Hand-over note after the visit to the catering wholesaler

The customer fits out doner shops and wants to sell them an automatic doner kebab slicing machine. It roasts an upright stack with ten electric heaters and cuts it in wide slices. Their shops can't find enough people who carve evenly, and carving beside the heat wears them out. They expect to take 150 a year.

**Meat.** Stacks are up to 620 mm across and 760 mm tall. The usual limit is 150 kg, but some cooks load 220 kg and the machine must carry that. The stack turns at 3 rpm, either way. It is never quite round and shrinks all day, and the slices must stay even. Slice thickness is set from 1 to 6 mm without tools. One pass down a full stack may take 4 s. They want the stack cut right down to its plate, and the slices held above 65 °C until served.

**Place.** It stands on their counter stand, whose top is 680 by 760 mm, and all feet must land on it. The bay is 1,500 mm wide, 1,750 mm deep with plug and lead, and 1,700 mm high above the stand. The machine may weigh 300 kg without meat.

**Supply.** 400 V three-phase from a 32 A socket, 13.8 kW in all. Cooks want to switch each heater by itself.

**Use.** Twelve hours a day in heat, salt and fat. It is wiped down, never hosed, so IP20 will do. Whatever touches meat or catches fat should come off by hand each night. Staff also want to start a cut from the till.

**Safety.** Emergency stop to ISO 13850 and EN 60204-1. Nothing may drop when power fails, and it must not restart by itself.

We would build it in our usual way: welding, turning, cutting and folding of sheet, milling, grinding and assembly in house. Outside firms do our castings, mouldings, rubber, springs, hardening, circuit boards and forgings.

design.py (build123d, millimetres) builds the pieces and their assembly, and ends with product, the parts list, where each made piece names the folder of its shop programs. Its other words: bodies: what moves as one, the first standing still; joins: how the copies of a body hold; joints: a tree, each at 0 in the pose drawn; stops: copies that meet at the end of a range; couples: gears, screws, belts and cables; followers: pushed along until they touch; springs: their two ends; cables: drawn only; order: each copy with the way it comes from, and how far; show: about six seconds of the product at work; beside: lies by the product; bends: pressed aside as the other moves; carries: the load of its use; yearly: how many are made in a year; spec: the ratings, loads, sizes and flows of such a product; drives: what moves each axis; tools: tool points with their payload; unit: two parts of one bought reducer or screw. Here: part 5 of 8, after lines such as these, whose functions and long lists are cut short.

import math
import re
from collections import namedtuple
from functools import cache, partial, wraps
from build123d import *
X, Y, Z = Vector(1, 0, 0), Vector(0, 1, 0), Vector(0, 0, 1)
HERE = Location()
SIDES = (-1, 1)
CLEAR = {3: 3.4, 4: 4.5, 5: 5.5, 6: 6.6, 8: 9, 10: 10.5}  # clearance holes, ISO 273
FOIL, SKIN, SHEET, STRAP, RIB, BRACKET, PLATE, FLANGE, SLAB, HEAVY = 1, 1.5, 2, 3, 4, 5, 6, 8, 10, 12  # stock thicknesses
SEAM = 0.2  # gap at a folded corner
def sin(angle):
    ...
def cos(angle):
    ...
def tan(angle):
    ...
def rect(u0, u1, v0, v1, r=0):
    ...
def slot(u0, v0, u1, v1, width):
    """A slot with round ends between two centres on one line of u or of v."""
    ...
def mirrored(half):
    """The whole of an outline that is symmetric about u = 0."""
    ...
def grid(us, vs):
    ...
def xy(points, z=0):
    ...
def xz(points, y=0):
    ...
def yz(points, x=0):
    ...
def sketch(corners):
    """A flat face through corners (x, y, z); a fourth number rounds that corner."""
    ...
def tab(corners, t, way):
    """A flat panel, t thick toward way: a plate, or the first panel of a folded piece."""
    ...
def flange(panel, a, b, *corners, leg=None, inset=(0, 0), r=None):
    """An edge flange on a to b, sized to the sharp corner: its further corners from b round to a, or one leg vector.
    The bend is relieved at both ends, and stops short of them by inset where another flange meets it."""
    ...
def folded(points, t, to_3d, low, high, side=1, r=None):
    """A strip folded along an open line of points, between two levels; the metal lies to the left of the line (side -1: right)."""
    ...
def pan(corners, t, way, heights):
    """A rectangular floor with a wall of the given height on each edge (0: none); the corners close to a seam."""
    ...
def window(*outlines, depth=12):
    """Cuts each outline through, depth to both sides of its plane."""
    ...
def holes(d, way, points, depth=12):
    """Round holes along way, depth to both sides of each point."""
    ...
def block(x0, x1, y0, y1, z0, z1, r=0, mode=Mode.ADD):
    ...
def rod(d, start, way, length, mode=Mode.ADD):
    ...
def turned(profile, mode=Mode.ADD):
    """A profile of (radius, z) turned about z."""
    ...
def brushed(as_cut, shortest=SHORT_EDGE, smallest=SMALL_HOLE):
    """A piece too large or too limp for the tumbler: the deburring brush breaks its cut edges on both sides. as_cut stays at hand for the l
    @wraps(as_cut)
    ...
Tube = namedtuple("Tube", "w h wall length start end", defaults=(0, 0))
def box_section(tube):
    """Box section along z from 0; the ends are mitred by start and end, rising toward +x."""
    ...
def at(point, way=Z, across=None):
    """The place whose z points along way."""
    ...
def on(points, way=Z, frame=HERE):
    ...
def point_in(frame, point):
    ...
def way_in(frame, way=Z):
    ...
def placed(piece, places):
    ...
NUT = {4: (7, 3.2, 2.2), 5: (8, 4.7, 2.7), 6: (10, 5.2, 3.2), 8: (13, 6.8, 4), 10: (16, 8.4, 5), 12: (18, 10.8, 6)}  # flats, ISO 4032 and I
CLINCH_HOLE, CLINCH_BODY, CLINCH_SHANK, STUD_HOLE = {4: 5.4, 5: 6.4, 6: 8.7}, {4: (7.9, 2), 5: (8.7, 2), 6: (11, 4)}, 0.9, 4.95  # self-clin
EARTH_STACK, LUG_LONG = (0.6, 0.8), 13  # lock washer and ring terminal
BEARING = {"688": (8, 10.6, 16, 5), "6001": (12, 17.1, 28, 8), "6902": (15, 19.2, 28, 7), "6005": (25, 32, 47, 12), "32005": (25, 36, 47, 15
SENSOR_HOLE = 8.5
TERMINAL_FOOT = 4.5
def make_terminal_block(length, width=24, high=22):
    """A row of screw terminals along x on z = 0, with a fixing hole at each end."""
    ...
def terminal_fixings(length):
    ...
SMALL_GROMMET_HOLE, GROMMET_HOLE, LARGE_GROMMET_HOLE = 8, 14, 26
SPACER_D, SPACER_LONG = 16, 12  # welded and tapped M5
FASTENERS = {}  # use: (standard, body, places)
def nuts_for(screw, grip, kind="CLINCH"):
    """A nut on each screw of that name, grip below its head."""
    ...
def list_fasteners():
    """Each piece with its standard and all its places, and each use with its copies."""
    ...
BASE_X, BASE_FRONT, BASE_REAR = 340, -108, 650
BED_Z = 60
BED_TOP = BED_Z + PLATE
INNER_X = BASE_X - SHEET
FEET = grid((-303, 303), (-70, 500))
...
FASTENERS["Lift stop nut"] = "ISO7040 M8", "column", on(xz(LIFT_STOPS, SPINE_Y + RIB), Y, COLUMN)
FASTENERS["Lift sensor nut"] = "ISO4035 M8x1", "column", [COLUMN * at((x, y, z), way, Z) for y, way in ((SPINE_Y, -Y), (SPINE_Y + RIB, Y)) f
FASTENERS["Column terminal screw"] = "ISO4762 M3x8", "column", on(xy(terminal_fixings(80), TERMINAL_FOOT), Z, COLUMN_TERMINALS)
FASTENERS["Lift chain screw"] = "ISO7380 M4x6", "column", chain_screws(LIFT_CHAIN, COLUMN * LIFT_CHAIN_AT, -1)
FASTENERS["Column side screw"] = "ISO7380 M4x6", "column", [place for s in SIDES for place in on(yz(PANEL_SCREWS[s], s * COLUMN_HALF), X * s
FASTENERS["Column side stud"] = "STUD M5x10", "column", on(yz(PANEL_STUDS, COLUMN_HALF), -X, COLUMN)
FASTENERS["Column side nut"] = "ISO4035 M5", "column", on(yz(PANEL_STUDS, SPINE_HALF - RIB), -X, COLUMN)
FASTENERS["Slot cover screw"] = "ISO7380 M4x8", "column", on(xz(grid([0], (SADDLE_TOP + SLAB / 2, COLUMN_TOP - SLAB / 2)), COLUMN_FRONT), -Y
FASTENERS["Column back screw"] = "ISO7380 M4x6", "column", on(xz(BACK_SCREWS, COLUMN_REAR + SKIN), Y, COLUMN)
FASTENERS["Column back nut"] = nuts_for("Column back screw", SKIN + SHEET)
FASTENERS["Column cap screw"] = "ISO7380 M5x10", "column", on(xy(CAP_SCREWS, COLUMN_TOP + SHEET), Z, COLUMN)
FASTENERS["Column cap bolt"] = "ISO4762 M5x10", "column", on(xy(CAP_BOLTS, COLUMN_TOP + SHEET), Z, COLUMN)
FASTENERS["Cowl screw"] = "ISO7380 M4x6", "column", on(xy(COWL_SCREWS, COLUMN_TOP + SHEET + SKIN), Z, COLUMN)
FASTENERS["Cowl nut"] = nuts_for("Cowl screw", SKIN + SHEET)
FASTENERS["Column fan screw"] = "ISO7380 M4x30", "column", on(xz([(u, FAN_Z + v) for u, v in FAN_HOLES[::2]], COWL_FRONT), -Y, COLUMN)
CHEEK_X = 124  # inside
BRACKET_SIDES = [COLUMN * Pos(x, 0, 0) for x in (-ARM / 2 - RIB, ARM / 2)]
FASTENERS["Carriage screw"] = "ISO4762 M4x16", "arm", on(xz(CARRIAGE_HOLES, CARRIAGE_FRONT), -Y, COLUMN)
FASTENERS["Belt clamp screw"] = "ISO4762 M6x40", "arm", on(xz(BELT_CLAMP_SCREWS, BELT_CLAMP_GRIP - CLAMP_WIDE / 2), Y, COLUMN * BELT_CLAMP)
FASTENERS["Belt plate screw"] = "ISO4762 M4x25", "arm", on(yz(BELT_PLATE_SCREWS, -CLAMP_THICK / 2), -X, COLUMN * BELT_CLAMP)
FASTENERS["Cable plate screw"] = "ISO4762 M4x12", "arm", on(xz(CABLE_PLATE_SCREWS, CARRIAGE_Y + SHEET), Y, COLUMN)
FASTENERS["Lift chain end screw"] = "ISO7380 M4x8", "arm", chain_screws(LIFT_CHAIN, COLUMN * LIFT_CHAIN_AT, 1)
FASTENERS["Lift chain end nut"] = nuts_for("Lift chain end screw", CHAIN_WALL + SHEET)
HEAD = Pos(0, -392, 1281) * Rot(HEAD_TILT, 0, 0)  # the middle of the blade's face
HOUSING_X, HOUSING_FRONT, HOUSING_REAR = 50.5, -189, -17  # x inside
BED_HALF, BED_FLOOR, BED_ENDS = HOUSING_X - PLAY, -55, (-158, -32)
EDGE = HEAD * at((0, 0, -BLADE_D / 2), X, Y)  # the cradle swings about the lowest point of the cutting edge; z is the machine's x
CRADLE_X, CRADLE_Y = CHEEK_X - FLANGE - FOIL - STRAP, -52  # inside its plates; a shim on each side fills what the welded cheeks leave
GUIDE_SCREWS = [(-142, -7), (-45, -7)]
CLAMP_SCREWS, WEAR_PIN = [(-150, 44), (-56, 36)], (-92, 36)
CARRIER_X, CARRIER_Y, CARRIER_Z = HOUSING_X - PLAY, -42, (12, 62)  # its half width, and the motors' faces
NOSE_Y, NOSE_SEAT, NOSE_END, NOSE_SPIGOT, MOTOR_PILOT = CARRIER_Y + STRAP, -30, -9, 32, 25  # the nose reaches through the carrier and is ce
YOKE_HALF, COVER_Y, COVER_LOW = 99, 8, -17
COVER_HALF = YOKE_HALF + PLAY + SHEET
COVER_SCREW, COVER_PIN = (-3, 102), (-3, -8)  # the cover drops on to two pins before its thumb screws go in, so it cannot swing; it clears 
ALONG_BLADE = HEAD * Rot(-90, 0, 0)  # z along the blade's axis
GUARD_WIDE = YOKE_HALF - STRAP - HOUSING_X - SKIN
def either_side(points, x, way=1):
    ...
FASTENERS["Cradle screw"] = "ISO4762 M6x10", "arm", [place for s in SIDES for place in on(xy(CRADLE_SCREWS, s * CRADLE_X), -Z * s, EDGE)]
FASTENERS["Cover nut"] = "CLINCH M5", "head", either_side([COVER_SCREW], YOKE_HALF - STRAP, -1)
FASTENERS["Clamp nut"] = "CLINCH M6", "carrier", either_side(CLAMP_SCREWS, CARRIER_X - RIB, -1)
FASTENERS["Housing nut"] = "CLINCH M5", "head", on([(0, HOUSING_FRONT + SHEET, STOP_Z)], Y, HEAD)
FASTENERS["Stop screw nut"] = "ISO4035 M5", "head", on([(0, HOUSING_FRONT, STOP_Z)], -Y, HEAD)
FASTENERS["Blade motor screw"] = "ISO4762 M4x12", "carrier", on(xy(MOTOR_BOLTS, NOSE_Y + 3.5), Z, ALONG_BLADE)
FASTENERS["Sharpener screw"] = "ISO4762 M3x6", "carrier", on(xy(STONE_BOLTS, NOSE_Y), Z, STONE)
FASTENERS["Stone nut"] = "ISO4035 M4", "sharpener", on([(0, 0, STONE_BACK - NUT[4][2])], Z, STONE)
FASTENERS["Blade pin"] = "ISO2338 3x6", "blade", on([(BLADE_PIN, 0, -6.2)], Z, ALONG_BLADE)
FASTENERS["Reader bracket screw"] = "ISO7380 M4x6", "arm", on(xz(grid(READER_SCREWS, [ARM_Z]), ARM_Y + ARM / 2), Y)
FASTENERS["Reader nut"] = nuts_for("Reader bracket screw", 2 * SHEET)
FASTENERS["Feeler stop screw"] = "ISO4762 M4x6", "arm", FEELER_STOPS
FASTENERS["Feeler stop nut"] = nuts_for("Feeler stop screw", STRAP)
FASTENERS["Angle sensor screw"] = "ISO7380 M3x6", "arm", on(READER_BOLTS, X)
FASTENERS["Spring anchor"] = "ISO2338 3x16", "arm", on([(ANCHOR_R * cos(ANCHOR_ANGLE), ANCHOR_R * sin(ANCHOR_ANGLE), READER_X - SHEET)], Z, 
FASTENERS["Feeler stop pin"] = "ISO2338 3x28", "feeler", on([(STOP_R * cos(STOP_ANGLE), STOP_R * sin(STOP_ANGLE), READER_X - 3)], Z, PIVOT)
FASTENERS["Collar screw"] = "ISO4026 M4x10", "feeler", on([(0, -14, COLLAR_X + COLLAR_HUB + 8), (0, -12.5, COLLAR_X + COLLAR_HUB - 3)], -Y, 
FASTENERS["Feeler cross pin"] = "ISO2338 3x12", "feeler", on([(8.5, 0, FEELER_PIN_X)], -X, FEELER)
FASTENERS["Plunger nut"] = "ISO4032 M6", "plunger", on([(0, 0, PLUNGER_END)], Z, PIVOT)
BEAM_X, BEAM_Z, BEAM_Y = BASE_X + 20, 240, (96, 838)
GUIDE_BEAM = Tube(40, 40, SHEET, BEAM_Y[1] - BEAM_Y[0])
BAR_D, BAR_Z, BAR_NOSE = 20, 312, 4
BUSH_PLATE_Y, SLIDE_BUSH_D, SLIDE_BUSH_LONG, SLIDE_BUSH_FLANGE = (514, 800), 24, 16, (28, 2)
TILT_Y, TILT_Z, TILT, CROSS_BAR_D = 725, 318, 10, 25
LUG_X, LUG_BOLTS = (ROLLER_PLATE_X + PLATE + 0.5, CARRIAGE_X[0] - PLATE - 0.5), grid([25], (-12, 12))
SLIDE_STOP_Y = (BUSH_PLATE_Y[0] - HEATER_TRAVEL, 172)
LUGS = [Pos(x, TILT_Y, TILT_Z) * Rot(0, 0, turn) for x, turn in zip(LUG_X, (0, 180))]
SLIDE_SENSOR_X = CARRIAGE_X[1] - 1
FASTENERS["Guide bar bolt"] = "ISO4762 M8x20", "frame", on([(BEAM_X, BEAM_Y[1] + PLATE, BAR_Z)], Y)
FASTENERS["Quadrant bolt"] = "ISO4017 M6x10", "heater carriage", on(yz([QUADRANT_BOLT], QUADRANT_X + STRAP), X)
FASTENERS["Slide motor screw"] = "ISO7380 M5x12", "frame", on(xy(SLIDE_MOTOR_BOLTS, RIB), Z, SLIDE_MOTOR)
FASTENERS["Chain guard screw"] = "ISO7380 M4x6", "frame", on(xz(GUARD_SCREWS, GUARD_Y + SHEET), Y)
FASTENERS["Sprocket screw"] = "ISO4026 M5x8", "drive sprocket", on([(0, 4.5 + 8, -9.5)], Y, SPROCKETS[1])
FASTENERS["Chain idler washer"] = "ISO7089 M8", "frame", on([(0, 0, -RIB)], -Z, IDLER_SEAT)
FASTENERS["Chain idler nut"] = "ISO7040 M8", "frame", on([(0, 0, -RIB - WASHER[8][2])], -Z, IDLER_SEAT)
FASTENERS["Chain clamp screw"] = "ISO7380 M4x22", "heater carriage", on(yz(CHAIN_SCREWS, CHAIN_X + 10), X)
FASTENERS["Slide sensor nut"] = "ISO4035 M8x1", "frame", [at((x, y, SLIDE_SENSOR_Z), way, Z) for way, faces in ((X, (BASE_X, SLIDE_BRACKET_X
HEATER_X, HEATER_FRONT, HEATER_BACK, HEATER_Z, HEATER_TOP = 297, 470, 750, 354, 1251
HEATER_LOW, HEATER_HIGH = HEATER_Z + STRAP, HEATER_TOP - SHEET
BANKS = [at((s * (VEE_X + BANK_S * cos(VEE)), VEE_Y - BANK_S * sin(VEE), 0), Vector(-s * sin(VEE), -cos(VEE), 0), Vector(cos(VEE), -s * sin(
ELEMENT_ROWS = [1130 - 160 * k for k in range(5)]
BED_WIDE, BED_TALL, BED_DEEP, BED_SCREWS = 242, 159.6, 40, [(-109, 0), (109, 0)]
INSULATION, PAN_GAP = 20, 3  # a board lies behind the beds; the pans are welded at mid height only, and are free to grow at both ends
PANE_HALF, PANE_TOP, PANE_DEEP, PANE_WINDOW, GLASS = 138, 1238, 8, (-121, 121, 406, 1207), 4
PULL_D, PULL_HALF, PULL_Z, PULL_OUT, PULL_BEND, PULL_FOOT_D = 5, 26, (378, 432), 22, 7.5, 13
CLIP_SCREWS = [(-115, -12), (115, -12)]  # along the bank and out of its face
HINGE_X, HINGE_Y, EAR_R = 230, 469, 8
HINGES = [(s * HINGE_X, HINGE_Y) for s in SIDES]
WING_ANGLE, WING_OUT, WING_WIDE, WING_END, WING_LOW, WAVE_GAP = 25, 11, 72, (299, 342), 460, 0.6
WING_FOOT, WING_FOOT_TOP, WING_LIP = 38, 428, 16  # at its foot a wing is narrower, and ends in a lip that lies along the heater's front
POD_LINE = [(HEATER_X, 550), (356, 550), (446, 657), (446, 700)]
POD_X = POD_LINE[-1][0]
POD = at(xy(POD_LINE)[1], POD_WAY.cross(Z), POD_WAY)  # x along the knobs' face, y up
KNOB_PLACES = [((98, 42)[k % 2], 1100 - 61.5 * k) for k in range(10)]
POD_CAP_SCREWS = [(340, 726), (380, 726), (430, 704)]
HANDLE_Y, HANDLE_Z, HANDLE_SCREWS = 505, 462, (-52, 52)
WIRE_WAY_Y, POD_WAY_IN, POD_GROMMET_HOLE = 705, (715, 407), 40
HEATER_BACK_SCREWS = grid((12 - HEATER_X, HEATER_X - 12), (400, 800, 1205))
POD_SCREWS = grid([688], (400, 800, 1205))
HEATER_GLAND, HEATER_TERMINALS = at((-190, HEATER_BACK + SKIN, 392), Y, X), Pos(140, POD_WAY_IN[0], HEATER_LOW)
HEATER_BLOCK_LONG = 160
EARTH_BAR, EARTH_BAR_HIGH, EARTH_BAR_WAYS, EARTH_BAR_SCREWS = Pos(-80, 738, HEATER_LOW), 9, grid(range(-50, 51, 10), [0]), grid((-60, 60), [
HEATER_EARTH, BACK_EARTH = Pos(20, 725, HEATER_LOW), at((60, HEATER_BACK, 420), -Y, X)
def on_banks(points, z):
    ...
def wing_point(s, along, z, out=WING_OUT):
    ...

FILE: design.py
def pull_path():
    low, high = PULL_Z
    return [(-PULL_HALF, low, 0), (-PULL_HALF, low, PULL_OUT), (-PULL_HALF, high, PULL_OUT), (PULL_HALF, high, PULL_OUT), (PULL_HALF, low, PULL_OUT), (PULL_HALF, low, 0)]


def make_pull_foot():
    with BuildPart() as part:
        rod(PULL_FOOT_D, (0, 0, 0), Z, STRAP)
        holes(PULL_D + 0.2, Z, [(0, 0, 0)])
    return part.part


def make_pane_pull():
    with BuildPart() as part:
        with BuildLine() as path:
            FilletPolyline(pull_path(), radius=PULL_BEND)
        with BuildSketch(Plane(pull_path()[0])):
            Circle(PULL_D / 2)
        sweep(path=path.line)
    return part.part


def make_pane_ledge():  # holds the pane's foot and sheds the fat
    with BuildPart() as part:
        folded([(HEATER_LOW + 9, PANE_DEEP), (HEATER_Z - 3, PANE_DEEP), (HEATER_Z - 11, PANE_DEEP + 12)], SKIN, yz, -128, 128, side=-1)
    return part.part


@brushed
def make_pane_clip():
    with BuildPart() as part:
        folded([(HEATER_TOP + FOIL, -22), (HEATER_TOP + FOIL, PANE_DEEP + 2 * FOIL), (PANE_TOP - 5, PANE_DEEP + 2 * FOIL)], FOIL, yz, -128, 128)
        holes(CLEAR[4], Y, xz(CLIP_SCREWS, HEATER_TOP), 3)
    return part.part


def wing(s):
    low, top, back = HEATER_LOW + NUT[5][2], HEATER_TOP + WAVE_GAP + SHEET, Vector(s * sin(WING_ANGLE), cos(WING_ANGLE), 0)
    with BuildPart() as part:
        inner = tab([wing_point(s, u, z) for u, z in ((-10, low), (WING_FOOT, low), (WING_FOOT, WING_FOOT_TOP), (WING_WIDE, WING_FOOT_TOP), (WING_WIDE, top), (-10, top))], SHEET, back)
        flange(inner, wing_point(s, WING_FOOT, low), wing_point(s, WING_FOOT, WING_FOOT_TOP - 1.5 * SHEET), leg=X * s * WING_LIP)
        flange(inner, wing_point(s, WING_WIDE, WING_LOW), wing_point(s, WING_WIDE, top), (s * WING_END[0], WING_END[1], top, 4), (s * WING_END[0], WING_END[1], WING_LOW, 4))
        for z in (low, top):
            flange(inner, wing_point(s, -10, z), wing_point(s, 10, z), *[(*wing_point(s, u, z, -9), 6) for u in (10, -10)])
            holes(5.2, Z, [(s * HINGE_X, HINGE_Y, z)], 3)
    return part.part


@brushed
def make_left_wing():
    return wing(-1)


@brushed
def make_right_wing():
    return wing(1)


def make_pod_front():
    with BuildPart() as part:
        folded(POD_LINE, SHEET, xy, HEATER_LOW, HEATER_HIGH)
        holes(10.2, way_in(POD), [point_in(POD, p) for p in xy(KNOB_PLACES)], 3)
        holes(CLINCH_HOLE[4], X, yz(POD_SCREWS, POD_X), 3)
    return part.part


def make_pod_cap():
    with BuildPart() as part:
        tab(xy([(HEATER_X + 8, POD_LINE[0][1], 3), (*POD_LINE[1], 3), (*POD_LINE[2], 3), (POD_X, HEATER_BACK - 8, 3), (HEATER_X + 8, HEATER_BACK - 8, 3)], HEATER_TOP), SKIN, Z)
        holes(CLEAR[5], Z, xy(POD_CAP_SCREWS, HEATER_TOP))
    return part.part


@brushed
def make_heater_back():
    with BuildPart() as part:
        folded([(-HEATER_X, HEATER_BACK), (POD_X, HEATER_BACK), (POD_X, POD_SCREWS[0][0] - 10)], SKIN, xy, HEATER_Z, HEATER_TOP, r=2)
        holes(CLEAR[4], Y, xz(HEATER_BACK_SCREWS, HEATER_BACK), 3)
        holes(CLEAR[4], X, yz(POD_SCREWS, POD_X), 3)
        holes(25.4, Y, [HEATER_GLAND.position], 3)
        holes(STUD_HOLE, Y, [BACK_EARTH.position], 3)
        window(*[xz(slot(x - 40, z, x + 40, z, 6), HEATER_BACK) for x, z in grid((-180, -60, 60, 180, 370), (*range(470, 551, 20), *range(1110, 1191, 20)))], depth=3)  # vents for case and pod
    return part.part


def make_heater_switch():  # z = 0 lies against the panel
    with BuildPart() as part:
        block(-19, 19, -22, 22, -36, 0, 3)
        rod(10, (0, 0, 0), Z, 8)
        holes(6.06, Z, [(0, 0, 0)], 25)
    return part.part


def make_heater_knob():  # z = 0 is the panel's face
    with BuildPart() as part:
        turned([(11, 1), (28, 1), (28, 5), (24, 11, 2), (0, 11), (0, 7), (11, 7)])
        tab(yz(mirrored([(24, 10), (21, 28, 4)]), -6), 12, X)
        with BuildSketch():
            Circle(2.985)
            with Locations((0, 5.5)):
                Rectangle(8, 6, mode=Mode.SUBTRACT)
        extrude(amount=20, mode=Mode.SUBTRACT)
    return part.part


def make_handle():  # x = 0 is its seat
    with BuildPart() as part:
        extrude(sketch(xz([(0, -63), (43, -56, 10), (43, 56, 10), (0, 63), (0, 42), (29, 40, 6), (29, -40, 6), (0, -42)])), 11, both=True)
        holes(CLEAR[5], X, yz(grid([0], HANDLE_SCREWS)))
        holes(9.5, X, yz(grid([0], HANDLE_SCREWS), 28), 20)
    return part.part


KNOBS = [POD * Pos(u, z, 0) for u, z in KNOB_PLACES]
BEDS = [bank * Pos(0, z, -BED_DEEP) * Rot(0, 0, 180 * (bank is BANKS[0])) for z in ELEMENT_ROWS for bank in BANKS]
KEEPERS = [bank * place for bank in BANKS for place in (Pos(0, HEATER_LOW + FOIL, 0), Pos(0, PANE_TOP - FOIL, 0) * Rot(0, 0, 180))]
FASTENERS["Lug bolt"] = "ISO4762 M5x8", "heater", [place for lug in LUGS for place in on(xy(LUG_BOLTS, HEATER_LOW - TILT_Z), Z, lug)]
FASTENERS["Element screw"] = "ISO4762 M4x45", "heater", [bank * Pos(u, z, 18 - BED_DEEP) for bank in BANKS for z in ELEMENT_ROWS for u, _ in BED_SCREWS]
FASTENERS["Element nut"] = nuts_for("Element screw", 18 + INSULATION + SKIN)
FASTENERS["Pane clip screw"] = "ISO7380 M4x6", "heater", on(on_banks(CLIP_SCREWS, HEATER_TOP + FOIL))
FASTENERS["Pane clip nut"] = nuts_for("Pane clip screw", FOIL + SHEET)
FASTENERS["Wing pivot screw"] = "ISO7380 M5x10", "heater", on(xy(HINGES, HEATER_Z), -Z)
FASTENERS["Wing pivot nut"] = nuts_for("Wing pivot screw", STRAP, "ISO4035")
FASTENERS["Wing washer"] = "DIN137 M5", "heater", on(xy(HINGES, HEATER_TOP))
FASTENERS["Wing hinge screw"] = "ISO7380 M5x12", "heater", on(xy(HINGES, HEATER_TOP + WAVE_GAP + SHEET))
FASTENERS["Pod cap screw"] = "ISO4762 M5x10", "heater", on(xy(POD_CAP_SCREWS, HEATER_TOP + SKIN))
FASTENERS["Pod cap nut"] = nuts_for("Pod cap screw", SKIN + SHEET)
FASTENERS["Heater back screw"] = "ISO7380 M4x6", "heater", [*on(xz(HEATER_BACK_SCREWS, HEATER_BACK + SKIN), Y), *on(yz(POD_SCREWS, POD_X + SKIN), X)]
FASTENERS["Heater back nut"] = nuts_for("Heater back screw", SKIN + SHEET)
FASTENERS["Switch nut"] = "ISO4035 M10x0.75", "heater", KNOBS
FASTENERS["Handle screw"] = "ISO4762 M5x12", "heater", on([(HEATER_X + 8, HANDLE_Y, HANDLE_Z + z) for z in HANDLE_SCREWS], X)
FASTENERS["Handle nut"] = nuts_for("Handle screw", 8 + SHEET)
FASTENERS["Earth bar screw"] = "ISO7380 M4x6", "heater", on(xy(EARTH_BAR_SCREWS, SHEET), Z, EARTH_BAR)
FASTENERS["Heater terminal screw"] = "ISO4762 M3x8", "heater", on(xy(terminal_fixings(HEATER_BLOCK_LONG), TERMINAL_FOOT), Z, HEATER_TERMINALS)

# ---------------------------------------------------------------- cabinet

CABINET_X, CABINET_OPEN, DOOR_X, CABINET_Y, CABINET_TOP = -358, -533, -560, (590, 816), 1114  # the column stops 120 short of it (ISO 13854)
CABINET_MIDDLE = sum(CABINET_Y) / 2
CABINET_BOLTS = grid((-385, -500), (CABINET_Y[0] + 28, CABINET_Y[1] - 28))
DOOR_LAP, DOOR_PLAY, DOOR_SCREW_X = 42, 0.5, CABINET_OPEN + 8
DOOR_OUT = DOOR_PLAY + SKIN
DOOR_SCREWS = [*on([(DOOR_SCREW_X, CABINET_Y[0], 130)], -Y), *on([(DOOR_SCREW_X, CABINET_Y[0] + 30, CABINET_TOP)]), *on([(DOOR_SCREW_X, CABINET_Y[1], z) for z in (130, 600, 1050)], Y)]
MOUNTING = at((CABINET_X - SHEET - SPACER_LONG - SHEET, CABINET_MIDDLE, 0), -X, -Y)  # the mounting plate's face; y is up
MOUNTING_Z, MOUNTING_SCREWS = (265, 1100), grid((-92, 92), (278, 688, 1088))
DIN_ROWS, DIN_LONG, DIN_SCREWS = (320, 400, 500, 620, 770), 196, (-92, 92)  # EN 60715, 35 x 7.5
DRIVER_Z, DRIVER_X, DRIVER_LONG = 915, (-69, -23, 23, 69), 118
BOARD_Z, BOARD_SIZE, BOARD_THICK, STANDOFF = 1040, (150, 90), 1.6, 8
BOARD_HOLES = grid((-70, 70), (-40, 40))
BOARD = MOUNTING * Pos(0, BOARD_Z, STANDOFF - SHEET)
CABINET_FAN, CABINET_FAN_HOLES = at((DOOR_X, CABINET_MIDDLE, 200), -X, -Y), grid((-52.5, 52.5), (-52.5, 52.5))
CABINET_GLANDS = [at((x, CABINET_Y[1], z), Y, X) for x, z in ((-432, 145), (-432, 250))]  # supply, heater
CABINET_EARTH, DOOR_EARTH = MOUNTING * Pos(-70, 280, 0), at((DOOR_X + SKIN, CABINET_MIDDLE + 80, 280), X, -Y)
ISOLATOR_D = 40
RECEIVER, RECEIVER_SCREWS = at((-460, CABINET_Y[0] + SHEET, 367), Y, X), grid([0], (-13, 13))
AERIAL = at((-460, CABINET_Y[1], 900), Y)
Device = namedtuple("Device", "row x wide tall deep")
DEVICES = {"Terminal strip": Device(0, 0, 120, 50, 50), "Signal strip": Device(1, 0, 170, 50, 42),  # the depths include the rail
           "Isolator": Device(2, -58, 54, 84, 76), "Heater breaker": Device(2, -2, 54, 84, 76), "Control breaker": Device(2, 43.5, 36, 84, 76), "Warmer breaker": Device(2, 71, 18, 84, 76), "Element relay": Device(2, 89, 17.5, 86, 76),
           "Heater contactor": Device(3, -72, 45, 86, 108), "Motion contactor": Device(3, -25, 45, 86, 108), "Stop relay": Device(3, 11, 22.5, 99, 122), "Warmer relay": Device(3, 33, 17.5, 86, 76),
           "Mains filter": Device(3, 68, 45, 90, 78), "Motor supply": Device(4, -41, 110, 125, 158), "Control supply": Device(4, 42, 40, 125, 121), "Brake chopper": Device(4, 83, 25, 100, 100)}


@brushed
def make_cabinet():
    with BuildPart() as part:
        pan(yz(rect(*CABINET_Y, BED_TOP, CABINET_TOP), CABINET_X), SHEET, -X, [CABINET_X - CABINET_OPEN] * 4)
        holes(CLEAR[8], Z, xy(CABINET_BOLTS, BED_TOP))
        duct_hole(CABINET_X)
        holes(CLEAR[4], Y, [point_in(RECEIVER, p) for p in xy(RECEIVER_SCREWS)])
        holes(SENSOR_HOLE, Y, [AERIAL.position])
        holes(25.4, Y, [gland.position for gland in CABINET_GLANDS])
        for screw in DOOR_SCREWS:
            holes(CLINCH_HOLE[4], way_in(screw), [screw.position])
    return part.part


def make_cabinet_sole():  # clamps the cabinet's floor close to its walls
    with BuildPart() as part:
        tab(xy(rect(BED_LEFT, CABINET_X - 5, CABINET_Y[0] + 5, CABINET_Y[1] - 5, 4), BED_TOP + SHEET), PLATE, Z)
        holes(CLEAR[8], Z, xy(CABINET_BOLTS, BED_TOP))
        window(xy(rect(BED_LEFT + 24, CABINET_X - 27, CABINET_Y[0] + 48, CABINET_Y[1] - 48, 10), BED_TOP))
    return part.part


@brushed
def make_cabinet_door():
    with BuildPart() as part:
        pan(yz(rect(CABINET_Y[0] - DOOR_OUT, CABINET_Y[1] + DOOR_OUT, BED_TOP, CABINET_TOP + DOOR_OUT), DOOR_X), SKIN, X, (CABINET_OPEN - DOOR_X - 1, DOOR_LAP, DOOR_LAP, DOOR_LAP))
        for screw in DOOR_SCREWS:
            holes(CLEAR[4], way_in(screw), [screw.position])
        holes(112, X, [CABINET_FAN.position])
        holes(STUD_HOLE, X, [DOOR_EARTH.position])
        holes(ISOLATOR_D + 2, X, [(DOOR_X, *tuple(device_place("Isolator").position)[1:])])
        holes(CLEAR[4], X, [point_in(CABINET_FAN, p) for p in xy(CABINET_FAN_HOLES)])
        window(*[yz(slot(CABINET_MIDDLE - 50, z, CABINET_MIDDLE + 50, z, 5), DOOR_X) for z in range(1020, 1081, 12)])  # vents
    return part.part


def make_mounting_plate():
    with BuildPart() as part:
        tab(xy(rect(-104, 104, *MOUNTING_Z, 4)), SHEET, -Z)
        holes(CLEAR[5], Z, xy(MOUNTING_SCREWS))
        holes(CLINCH_HOLE[4], Z, xy([*grid(DIN_SCREWS, DIN_ROWS), *driver_screws()]))
        holes(STUD_HOLE, Z, [point_in(MOUNTING.inverse(), CABINET_EARTH.position)])
        holes(4.2, Z, xy([(u, BOARD_Z + v) for u, v in BOARD_HOLES]))
    return part.part


def driver_screws():
    return grid(DRIVER_X, (DRIVER_Z - DRIVER_LONG / 2 + 5, DRIVER_Z + DRIVER_LONG / 2 - 5))


def make_din_rail():
    with BuildPart() as part:
        extrude(sketch(yz([(-13.5, 0), (13.5, 0), (13.5, 6.5), (17.5, 6.5), (17.5, 7.5), (12.5, 7.5), (12.5, 1), (-12.5, 1), (-12.5, 7.5), (-17.5, 7.5), (-17.5, 6.5), (-13.5, 6.5)])), DIN_LONG / 2, both=True)
        holes(CLEAR[4], Z, xy(grid(DIN_SCREWS, [0])))
    return part.part


def make_device(name):  # clips on the rail; terminals lie on both shoulders
    _, _, wide, tall, deep = DEVICES[name]
    shoulder = deep - 16
    with BuildPart() as part:
        extrude(sketch(yz(mirrored([(17.5, 7.5), (17.5, 6.5), (17, 6.5), (17.5, 4.5), (17.5, 3), (tall / 2, 3), (tall / 2, shoulder), (tall / 2 - 16, shoulder), (tall / 2 - 16, deep)]))), wide / 2, both=True)
        holes(5, Z, xy(grid([wide * (k + 0.5) / max(wide // 18, 2) - wide / 2 for k in range(int(max(wide // 18, 2)))], (8 - tall / 2, tall / 2 - 8)), shoulder), 5)
        if name == "Isolator":  # its handle stands out through the door
            door = MOUNTING.position.X - DOOR_X
            rod(8, (0, 0, deep), Z, door - deep)
            rod(ISOLATOR_D, (0, 0, door - 4), Z, 10)
            block(-5, 5, -ISOLATOR_D / 2 + 1, ISOLATOR_D / 2 - 1, door, door + 24, 3)
    return part.part


def device_place(name):
    return MOUNTING * Pos(DEVICES[name].x, DIN_ROWS[DEVICES[name].row], 0)


@cache
def make_driver():  # stands on edge on its heat sink
    half = DRIVER_LONG / 2
    with BuildPart() as part:
        block(-17, 17, -half, half, 0, 3)
        block(-17, 17, 11 - half, half - 11, 3, 76)
        block(-6, 6, -40, 40, 76, 88)  # plugs
        window(*[xy(rect(x, x + 3, -half, half), 36) for x in (-15, -9)], depth=30)
        holes(CLEAR[4], Z, xy(grid([0], (5 - half, half - 5))), 4)
    return part.part


def make_controller_board():
    with BuildPart() as part:
        block(-BOARD_SIZE[0] / 2, BOARD_SIZE[0] / 2, -BOARD_SIZE[1] / 2, BOARD_SIZE[1] / 2, 0, BOARD_THICK)
        holes(3.2, Z, xy(BOARD_HOLES))
    return part.part


def make_cabinet_fan():
    with BuildPart() as part:
        fan(120, 25)
        holes(4, Z, xy(CABINET_FAN_HOLES), 25)
    return part.part


def make_cabinet_filter():
    with BuildPart() as part:
        block(-60, 60, -57.5, 57.5, 0, 8, 3)
        window(*[xy(slot(-42, y, 42, y, 6)) for y in range(-45, 46, 10)])
        holes(CLEAR[4], Z, xy(CABINET_FAN_HOLES))
    return part.part

def make_mains_plug():  # IEC 60309, 32 A, five poles
    with BuildPart() as part:
        turned([(0, 0), (14, 0), (18, 30), (33, 45), (33, 120), (31.5, 120), (31.5, 165), (28, 165), (28, 125), (0, 125)])
    return part.part


def make_receiver():  # z = 0 lies against the wall
    with BuildPart() as part:
        block(-20, 20, -28, 28, 0, 18, 3)
        holes(4, Z, xy(RECEIVER_SCREWS), 7)
    return part.part


def make_transmitter():  # start and stop, cut, sharpen, cook, turn left, turn right
    with BuildPart() as part:
        block(-22, 22, -42, 42, 0, 16, 10)
        for x, y in grid((-10, 10), (-12, 6, 24)):
            rod(12, (x, y, 16), Z, 1.5)
    return part.part


MAINS_PLUG, TRANSMITTER = at((-300, CABINET_Y[1] + 85, 33), X), Pos(-150, 760, 0)
FASTENERS["Cabinet bolt"] = "ISO4762 M8x25", "frame", on(xy(CABINET_BOLTS, BED_TOP + SHEET + PLATE))
FASTENERS["Cabinet nut"] = nuts_for("Cabinet bolt", SHEET + 2 * PLATE, "ISO7040")
FASTENERS["Receiver screw"] = "ISO7380 M4x8", "frame", on(xy(RECEIVER_SCREWS, -SHEET), -Z, RECEIVER)
FASTENERS["Aerial nut"] = "ISO4035 M8x1", "frame", on([(0, 0, -SHEET)], -Z, AERIAL)
FASTENERS["Door screw"] = "ISO7380 M4x6", "frame", [screw * Pos(0, 0, DOOR_OUT) for screw in DOOR_SCREWS]
FASTENERS["Door nut"] = nuts_for("Door screw", DOOR_OUT + SHEET)
FASTENERS["Mounting plate screw"] = "ISO4762 M5x10", "frame", on(xy(MOUNTING_SCREWS), Z, MOUNTING)
FASTENERS["DIN rail screw"] = "ISO7380 M4x6", "frame", on(xy(grid(DIN_SCREWS, DIN_ROWS), 1), Z, MOUNTING)
FASTENERS["Driver screw"] = "ISO4762 M4x8", "frame", on(xy(driver_screws(), 3), Z, MOUNTING)
FASTENERS["DIN rail nut"] = nuts_for("DIN rail screw", 1 + SHEET)
FASTENERS["Driver nut"] = nuts_for("Driver screw", 3 + SHEET)
FASTENERS["Board standoff"] = "STANDOFF M3x8", "frame", on(xy(BOARD_HOLES, -STANDOFF), Z, BOARD)
FASTENERS["Board screw"] = "ISO7380 M3x6", "frame", on(xy(BOARD_HOLES, BOARD_THICK), Z, BOARD)
FASTENERS["Cabinet fan screw"] = "ISO7380 M4x22", "frame", on(xy(CABINET_FAN_HOLES, 8), Z, CABINET_FAN)

Earth = namedtuple("Earth", "body place t")  # a stud that is clinched flush into a panel t thick
EARTHS = {"Rear wall": Earth("frame", BASE_EARTH, SHEET), "Mounting plate": Earth("frame", CABINET_EARTH, SHEET), "Cabinet door": Earth("frame", DOOR_EARTH, SKIN),
          "Spine": Earth("column", COLUMN * COLUMN_EARTH, RIB), "Heater floor": Earth("heater", HEATER_EARTH, STRAP), "Heater back": Earth("heater", BACK_EARTH, SKIN)}
FASTENERS["Earth stud"] = "STUD M5x12", None, [earth.place * Pos(0, 0, -earth.t) for earth in EARTHS.values()]
FASTENERS["Earth lock washer"] = "DIN6798 M5", None, [earth.place for earth in EARTHS.values()]
FASTENERS["Earth lug"] = "DIN46234 M5", None, [earth.place * Pos(0, 0, EARTH_STACK[0]) for earth in EARTHS.values()]
FASTENERS["Earth nut"] = "ISO4032 M5", None, [earth.place * Pos(0, 0, sum(EARTH_STACK)) for earth in EARTHS.values()]

# ---------------------------------------------------------------- pendant; y runs from the screen to the base

PENDANT = Pos(673, -349, 0) * Rot(0, 0, 41)
PANEL_Z, PANEL_TILT = 339, 15
PANEL_TURN = Pos(0, 0, PANEL_Z) * Rot(-PANEL_TILT, 0, 0)
PANEL = PENDANT * PANEL_TURN  # the middle of the screen, on the box's face
BOX_HALF, BOX_Z, BOX_DEEP, BOX_TAB = 62, (-137, 87), 70, 16
BOX_SCREWS = grid((-40, 40), (BOX_Z[0] - 9.5, BOX_Z[1] + 9.5))
SCREEN_SIZE, SCREEN_CUT, STOP_BUTTON_Z, STOP_BUTTON_HOLE = (104, 130), (93, 119), -103, 22.3
START_AT = (38, 36, BOX_Z[0])  # under the box, where nothing presses it by chance
HOOD_REAR, HOOD_FRONT = (84, 160, PANEL_Z + 86), (94, -38, PANEL_Z + 119)
KNEE_Y, KNEE_Z, LEG_RISE, ROOT_Y = 335, 30, 36, 455
ROOT_Z = KNEE_Z + (ROOT_Y - KNEE_Y) * tan(LEG_RISE)
BACK_FACE = point_in(PANEL_TURN, (0, BOX_DEEP + STRAP, 0))
ROOT_LEG = Tube(40, 40, SHEET, (ROOT_Y - KNEE_Y) / cos(LEG_RISE), -LEG_RISE, -LEG_RISE)
SCREEN_LEG = Tube(40, 40, SHEET, (Vector(0, KNEE_Y, KNEE_Z) - BACK_FACE).dot(way_in(PANEL_TURN, Y)) / cos(LEG_RISE - PANEL_TILT), -LEG_RISE, PANEL_TILT - LEG_RISE)
LEGS = [PENDANT * at((0, KNEE_Y, KNEE_Z), Vector(0, s * cos(LEG_RISE), sin(LEG_RISE)), Vector(0, s * sin(LEG_RISE), -cos(LEG_RISE))) for s in SIDES]
SCREEN_LEAD = point_in(PANEL.inverse() * LEGS[0], (0, 0, SCREEN_LEG.length))
CLAMP_HALF, CLAMP_Y, CLAMP_LEVELS = 65, (400, 550), (4, 34)
CLAMP_BOLTS, CLAMP_RODS, CLAMP_ROD_D = [(-46, 482), (-3, 532)], grid((-52, 52), [425]), 10
CLAMP_TOP = CLAMP_LEVELS[1] + FLANGE
PILLAR_D, PILLAR_LONG = 20, BED_Z - CLAMP_TOP


def make_pendant_box():
    with BuildPart() as part:
        _, walls = pan(xz(rect(-BOX_HALF, BOX_HALF, *BOX_Z)), SHEET, Y, (BOX_DEEP - SHEET, BOX_DEEP) * 2)
        half = BOX_HALF - SHEET - SEAM
        for s, z, wall in zip(SIDES, BOX_Z, walls[::2]):
            flange(wall, (-half, BOX_DEEP - SHEET, z), (half, BOX_DEEP - SHEET, z), leg=Z * s * BOX_TAB)
        window(xz(rect(-SCREEN_CUT[0] / 2, SCREEN_CUT[0] / 2, -SCREEN_CUT[1] / 2, SCREEN_CUT[1] / 2)), depth=3)
        holes(STOP_BUTTON_HOLE, Y, [(0, 0, STOP_BUTTON_Z)], 3)
        holes(STOP_BUTTON_HOLE, Z, [START_AT], 3)
        holes(CLINCH_HOLE[4], Y, xz(BOX_SCREWS, BOX_DEEP), 3)
    return part.part


def hood_half(y):
    """Half the hood's outside width at y."""
    return HOOD_REAR[0] + (HOOD_FRONT[0] - HOOD_REAR[0]) * (y - HOOD_REAR[1]) / (HOOD_FRONT[1] - HOOD_REAR[1])


def make_pendant_back():
    levels = (BOX_Z[0] - BOX_TAB, BOX_Z[1] + 26)
    with BuildPart() as part:
        tab(xz(mirrored([(hood_half(point_in(PANEL_TURN, (0, BOX_DEEP + STRAP, z)).Y) - SKIN - 0.05, z) for z in levels]), BOX_DEEP), STRAP, Y)
        holes(CLEAR[4], Y, xz(BOX_SCREWS, BOX_DEEP))
        holes(LARGE_GROMMET_HOLE, Y, [SCREEN_LEAD])
    return part.part


def make_pendant_hood():
    rear, front = ([(s * half, y, z) for s in SIDES] for half, y, z in (HOOD_REAR, HOOD_FRONT))
    with BuildPart() as part:
        top = tab([*rear, *reversed(front)], SKIN, -Z)
        flange(top, *front, leg=Vector(0, -2, 10), inset=(1, 1))
    return part.part


@brushed
def make_hood_side():  # x runs to the front along the hood's edge, y is up; welded under the top
    edge = [(HOOD_REAR[1] - 0.3, HOOD_REAR[2] - SKIN - 0.02), (HOOD_FRONT[1] + 2, HOOD_FRONT[2] - SKIN - 0.36)]
    outline = [*edge, (-50, PANEL_Z - 160, 15), (30, PANEL_Z - 138), (125, PANEL_Z - 150, 8)]
    with BuildPart() as part:
        tab(xy([((HOOD_REAR[1] - y) / cos(HOOD_SPREAD), *rest) for y, *rest in outline], -SKIN / 2), SKIN, Z)
    return part.part


HOOD_SPREAD = math.degrees(math.atan2(HOOD_FRONT[0] - HOOD_REAR[0], HOOD_REAR[1] - HOOD_FRONT[1]))
HOOD_SIDES = [PENDANT * Pos(s * (HOOD_REAR[0] - SKIN / 2), HOOD_REAR[1], 0) * Rot(0, 0, s * HOOD_SPREAD - 90) * Rot(90, 0, 0) for s in SIDES]


def make_screen_leg():
    with BuildPart() as part:
        box_section(SCREEN_LEG)
    return part.part


def make_root_leg():
    with BuildPart() as part:
        box_section(ROOT_LEG)
    return part.part


def make_root_plate():
    with BuildPart() as part:
        tab(xz(mirrored([(25, CLAMP_TOP), (25, ROOT_Z + 32, 4)]), ROOT_Y), SLAB, Y)
        holes(LARGE_GROMMET_HOLE, Y, [(0, ROOT_Y, ROOT_Z)])
    return part.part


def clamp_plate(level, t):
    with BuildPart() as part:
        tab(xy(rect(-CLAMP_HALF, CLAMP_HALF, *CLAMP_Y, 12), level), t, Z)
        holes(CLAMP_ROD_D + 0.2, Z, xy(CLAMP_RODS, level))
    return part.part


def make_lower_clamp_plate():
    return clamp_plate(CLAMP_LEVELS[0], BRACKET)


def make_clamp_plate():
    return clamp_plate(CLAMP_LEVELS[1], FLANGE)


def make_clamp_rod():
    with BuildPart() as part:
        rod(CLAMP_ROD_D, (0, 0, 0), Z, CLAMP_TOP - CLAMP_LEVELS[0])
    return part.part


def make_clamp_pillar():
    with BuildPart() as part:
        turned([(4, 0), (PILLAR_D / 2, 0), (PILLAR_D / 2, PILLAR_LONG - 0.5), (PILLAR_D / 2 - 0.5, PILLAR_LONG), (4, PILLAR_LONG)])
    return part.part


def make_touchscreen():  # y = 0 is the panel's face
    with BuildPart() as part:
        tab(xz(rect(-SCREEN_SIZE[0] / 2, SCREEN_SIZE[0] / 2, -SCREEN_SIZE[1] / 2, SCREEN_SIZE[1] / 2, 3)), 5, -Y)
        tab(xz(rect(0.1 - SCREEN_CUT[0] / 2, SCREEN_CUT[0] / 2 - 0.1, 0.1 - SCREEN_CUT[1] / 2, SCREEN_CUT[1] / 2 - 0.1, 1)), 32, Y)
        window(xz(rect(-33, 33, -50, 39), -5), depth=1.5)
        for s in SIDES:  # sprung catches
            tab(xy([(s * (SCREEN_CUT[0] / 2 - 1), SHEET), (s * (SCREEN_CUT[0] / 2 + 0.5), SHEET), (s * (SCREEN_CUT[0] / 2 - 1), 10)], -20), 40, Z)
    return part.part


def make_screen_glass():
    with BuildPart() as part:
        tab(xz(rect(-33, 33, -50, 39), -3.5), 1, -Y)
    return part.part


def make_stop_button():  # z = 0 is the legend plate's face
    with BuildPart() as part:
        turned([(0, -42), (10.5, -42), (10.5, -12), (11, -12), (11, 0), (14, 0), (14, 10), (10, 10), (10, 16), (20, 16), (20, 27, 4), (0, 29)])
    return part.part


def make_start_button():  # z = 0 is the panel's face
    with BuildPart() as part:
        turned([(0, -32), (10, -32), (10, -12), (11, -12), (11, 0), (12.5, 0), (12.5, 1), (11, 2), (8, 2), (8, 1.5), (0, 1.5)])
    return part.part


def make_legend_plate():
    with BuildPart() as part:
        block(-20, 20, -27, 24, -1, 0, 2)
        holes(STOP_BUTTON_HOLE, Z, [(0, 0, 0)])
    return part.part


STOP_BUTTON = PANEL * at((0, -1, STOP_BUTTON_Z), -Y, X)
START_BUTTON = PANEL * at(START_AT, -Z, X)
PENDANT_GROMMETS = [at((BASE_X, PENDANT_LEAD_Y, PENDANT_LEAD_Z), X), PENDANT * at((0, ROOT_Y + SLAB, ROOT_Z), Y), PANEL * at(SCREEN_LEAD - Y * STRAP, -Y)]
FASTENERS["Pendant bolt"] = "ISO4762 M8x20", "frame", on(xy(CLAMP_BOLTS, BED_TOP), Z, PENDANT)
FASTENERS["Pendant box screw"] = "ISO7380 M4x8", "frame", on(xz(BOX_SCREWS, BOX_DEEP + STRAP), Y, PANEL)
FASTENERS["Pendant box nut"] = nuts_for("Pendant box screw", STRAP + SHEET)

# ---------------------------------------------------------------- assembly

FASTENER_PIECES, FASTENER_USES = list_fasteners()
PLACES = {
    "Frame tube": [at((s * FRAME_X, BASE_REAR - SHEET, BED_TOP + FRAME_TUBE.h / 2), -Y, X) for s in SIDES],
    "Bridge pad": [Pos(s * FRAME_X, 0, FRAME_TOP) for s in SIDES],
    "Wall rib": [Pos(s * LEDGE_X, 0, 0) for s in SIDES],
    "Foot": on(xy(FEET)),
    "Foot boss": on(xy(FEET, BED_Z), -Z),
    "Deck rib": [Pos(s * DECK_RIB_X - DECK_RIB_WIDE / 2, 0, DECK_TOP) for s in SIDES],
    "Rib end": [Pos(s * DECK_RIB_X - DECK_RIB_WIDE / 2, 0, DECK_TOP) for s in SIDES],
    "Tray ledge": [Pos(s * LEDGE_X, 0, 0) for s in SIDES],
    "Tray lug": [TRAY * Pos(s * (LEDGE_X - RIB / 2 - LUG_PLAY - STRAP / 2), 0, 0) for s in SIDES],
    "Link strap": [Pos(x, 0, LINK_Z + PLATE) for x, _ in LINK_STUDS[::2]],
    "Approach pad": [Pos(x, APPROACH_RAIL_Y, APPROACH_RAIL_Z) for x in APPROACH_RAIL_X],
    "Approach rail": [Pos(x, APPROACH_RAIL_Y, APPROACH_RAIL_Z) for x in APPROACH_RAIL_X],
    "Approach block": [Pos(x, y, APPROACH_RAIL_Z) for x, y in APPROACH_BLOCKS],
    "Screw bracket": [Pos(SCREW_X, y, BED_TOP) * Rot(0, 0, turn) for y, turn in zip(SCREW_ENDS, (0, 180))],
    "Approach buffer": [at((SCREW_X, y, BUFFER_Z), way) for y, way in zip(SCREW_ENDS, (Y, -Y))],
    "Screw bearing outer ring": SCREW_BEARINGS,
    "Screw bearing inner ring": SCREW_BEARINGS,
    "Home bracket": SENSOR_BRACKETS,
    "Home sensor": on(xy([(HOME_X, HOME_Y), (FAR_X, FAR_Y)], HOME_Z), -Z),
    "Rail pad": [COLUMN * at((s * LIFT_RAIL_X, LIFT_RAIL_Y, LIFT_RAIL_Z + LIFT_RAIL_LONG * (s < 0)), -Y, X * s) for s in SIDES],
    "Lift rail": [COLUMN * at((s * LIFT_RAIL_X, LIFT_RAIL_Y, LIFT_RAIL_Z), -Y, X) for s in SIDES],
    "Lift block": [COLUMN * at((x, LIFT_RAIL_Y, z), -Y, X) for x, z in LIFT_BLOCKS],
    "Lift stop": on(xz(LIFT_STOPS, SPINE_Y), -Y, COLUMN),
    "Slot lining": LININGS,
    "Lift sensor": on(xz(LIFT_SENSORS, CARRIAGE_Y + 1.5), -Y, COLUMN),
    "Bracket side": BRACKET_SIDES,
    "Cradle pad": [EDGE * Pos(0, 0, x) for x in (-CHEEK_X, CHEEK_X - FLANGE)],

    "Cradle shim": [EDGE * Pos(0, 0, x) for x in (-CRADLE_X - STRAP - FOIL, CRADLE_X + STRAP)],
    "Cradle plate": [EDGE * Pos(0, 0, x) for x in (-CRADLE_X - STRAP, CRADLE_X)],
    "Housing side": [HEAD * Pos(x, 0, 0) for x in (-HOUSING_X - SKIN, HOUSING_X)],
    "Blade guard": [HEAD * Pos(x, 0, 0) for x in (HOUSING_X + SKIN, -HOUSING_X - SKIN - GUARD_WIDE)],
    "Cover screw": either_side([COVER_SCREW], COVER_HALF),
    "Clamp screw": either_side(CLAMP_SCREWS, HOUSING_X + SKIN),
    "Guide screw": either_side(GUIDE_SCREWS[1:], BED_HALF),
    "Guide thumb screw": either_side(GUIDE_SCREWS[:1], BED_HALF),
    "Wear stop screw": either_side([WEAR_PIN], CARRIER_X),
    "Cover pin": either_side([COVER_PIN], YOKE_HALF),
    "Carrier side": [HEAD * Pos(x, 0, 0) for x in (-CARRIER_X, CARRIER_X - RIB)],
    "Blade bearing outer ring": [ALONG_BLADE * Pos(0, 0, NOSE_SEAT + k * BEARING["6902"][3]) for k in range(2)],
    "Blade bearing inner ring": [ALONG_BLADE * Pos(0, 0, NOSE_SEAT + k * BEARING["6902"][3]) for k in range(2)],
    "Slide stop": [Pos(BEAM_X + GUIDE_BEAM.w / 2, y, 0) for y in SLIDE_STOP_Y],
    "Bush plate": [Pos(0, y, 0) for y in BUSH_PLATE_Y],
    "Slide bush": [at((BEAM_X, BUSH_PLATE_Y[0], BAR_Z), -Y), at((BEAM_X, BUSH_PLATE_Y[1] + SLAB, BAR_Z), Y)],
    "Tilt lug": LUGS,
    "Slide sensor": [at((SLIDE_SENSOR_X, y, SLIDE_SENSOR_Z), X) for y in SLIDE_SENSOR_Y],
    "Element pan": BANKS,
    "Insulation": BANKS,
    "Element bed": BEDS,
    "Element": BEDS,
    "Pane frame": BANKS,
    "Pane glass": BANKS,
    "Glass keeper": KEEPERS,
    "Pull foot": [bank * Pos(s * PULL_HALF, PULL_Z[0], PANE_DEEP - 0.2) for bank in BANKS for s in SIDES],
    "Pane pull": [bank * Pos(0, 0, PANE_DEEP - 0.2) for bank in BANKS],
    "Pane ledge": BANKS,
    "Pane clip": BANKS,
    "Wing hinge nut": on(xy(HINGES, HEATER_HIGH), -Z),
    "Heater switch": [knob * Pos(0, 0, -SHEET) for knob in KNOBS],
    "Switch spindle": [knob * Pos(0, 0, -SHEET) for knob in KNOBS],
    "Heater knob": KNOBS,
    "Wall grommet": on(xz(zip(SLIDE_LEAD_X, SLIDE_LEAD_Z), BASE_REAR), Y),
    "Lead bush": [LEAD_TUBE_AT * at((0, 0, z), Z * s) for s, z in zip(SIDES, (0, LEAD_TUBE.length))],
    "Spine grommet": on(xz([FAN_LEAD], SPINE_Y + RIB), Y, COLUMN),
    "Pendant grommet": PENDANT_GROMMETS,
    "Heater grommet": on([(HEATER_X, WIRE_WAY_Y, z) for _, z in KNOB_PLACES], X),
    "Spacer": on(xy(MOUNTING_SCREWS, -SHEET - SPACER_LONG), Z, MOUNTING),
    "DIN rail": [MOUNTING * Pos(0, z, 0) for z in DIN_ROWS],
    "Cabinet gland": CABINET_GLANDS,
    "Cabinet gland nut": [gland * Pos(0, 0, -SHEET - 5) for gland in CABINET_GLANDS],
    "Hood side": HOOD_SIDES,
    "Clamp rod": on(xy(CLAMP_RODS, CLAMP_LEVELS[0]), Z, PENDANT),
    "Clamp pillar": on(xy(CLAMP_BOLTS, BED_Z - PILLAR_LONG), Z, PENDANT),
    **{name: places for name, (_, places) in FASTENER_PIECES.items()},
}

if __name__ == "__main__":
    assembly = Compound(children=[
        HERE * make_bed(),  # Bed-1
        *placed(make_frame_tube(), PLACES["Frame tube"]),  # Frame tube
        *placed(make_bridge_pad(), PLACES["Bridge pad"]),  # Bridge pad
        HERE * make_bed_rib(),  # Bed rib-1
        HERE * make_cabinet_rib(),  # Cabinet rib-1
        *placed(make_wall_rib(), PLACES["Wall rib"]),  # Wall rib
        HERE * make_right_wall(),  # Right wall-1
        HERE * make_left_wall(),  # Left wall-1
        HERE * make_front_wall(),  # Front wall-1
        HERE * make_rear_wall(),  # Rear wall-1
        HERE * make_base_lid(),  # Base lid-1
        HERE * make_lid_seal(),  # Lid seal-1
        HERE * make_slot_hood(),  # Slot hood-1
        HERE * make_slot_sill(),  # Slot sill-1
        HERE * make_slot_brush(),  # Slot brush-1
        HERE * make_corner_post(),  # Corner post-1
        HERE * make_wiring_plate(),  # Wiring plate-1
        at((-INNER_X, DUCT_Y, DUCT_Z), -X, Y) * make_cable_duct(),  # Cable duct-1
        BASE_TERMINALS * make_terminal_block(60),  # Base terminal block-1
        *placed(make_foot(), PLACES["Foot"]),  # Foot
        *placed(make_foot_boss(), PLACES["Foot boss"]),  # Foot boss
        HERE * make_deck_tray(),  # Deck tray-1
        HERE * make_left_deck_side(),  # Left deck side-1
        HERE * make_right_deck_side(),  # Right deck side-1
        HERE * make_deck_tab(),  # Deck tab-1
        *placed(make_deck_rib(), PLACES["Deck rib"]),  # Deck rib
        *placed(make_rib_end(), PLACES["Rib end"]),  # Rib end
        Pos(0, 0, DECK_TOP) * make_hub_collar(),  # Hub collar-1
        TRAY * make_front_tray(),  # Front tray-1
        TRAY * make_tray_front(),  # Tray front-1
        *placed(make_tray_lug(), PLACES["Tray lug"]),  # Tray lug
        FRONT_FLARE * make_front_flare(),  # Front flare-1
        TRAY * make_side_flare(),  # Side flare-1
        *placed(make_tray_ledge(), PLACES["Tray ledge"]),  # Tray ledge
        HERE * make_meat_bin(),  # Meat bin-1
        HERE * make_left_bin_end(),  # Left bin end-1
        HERE * make_right_bin_end(),  # Right bin end-1
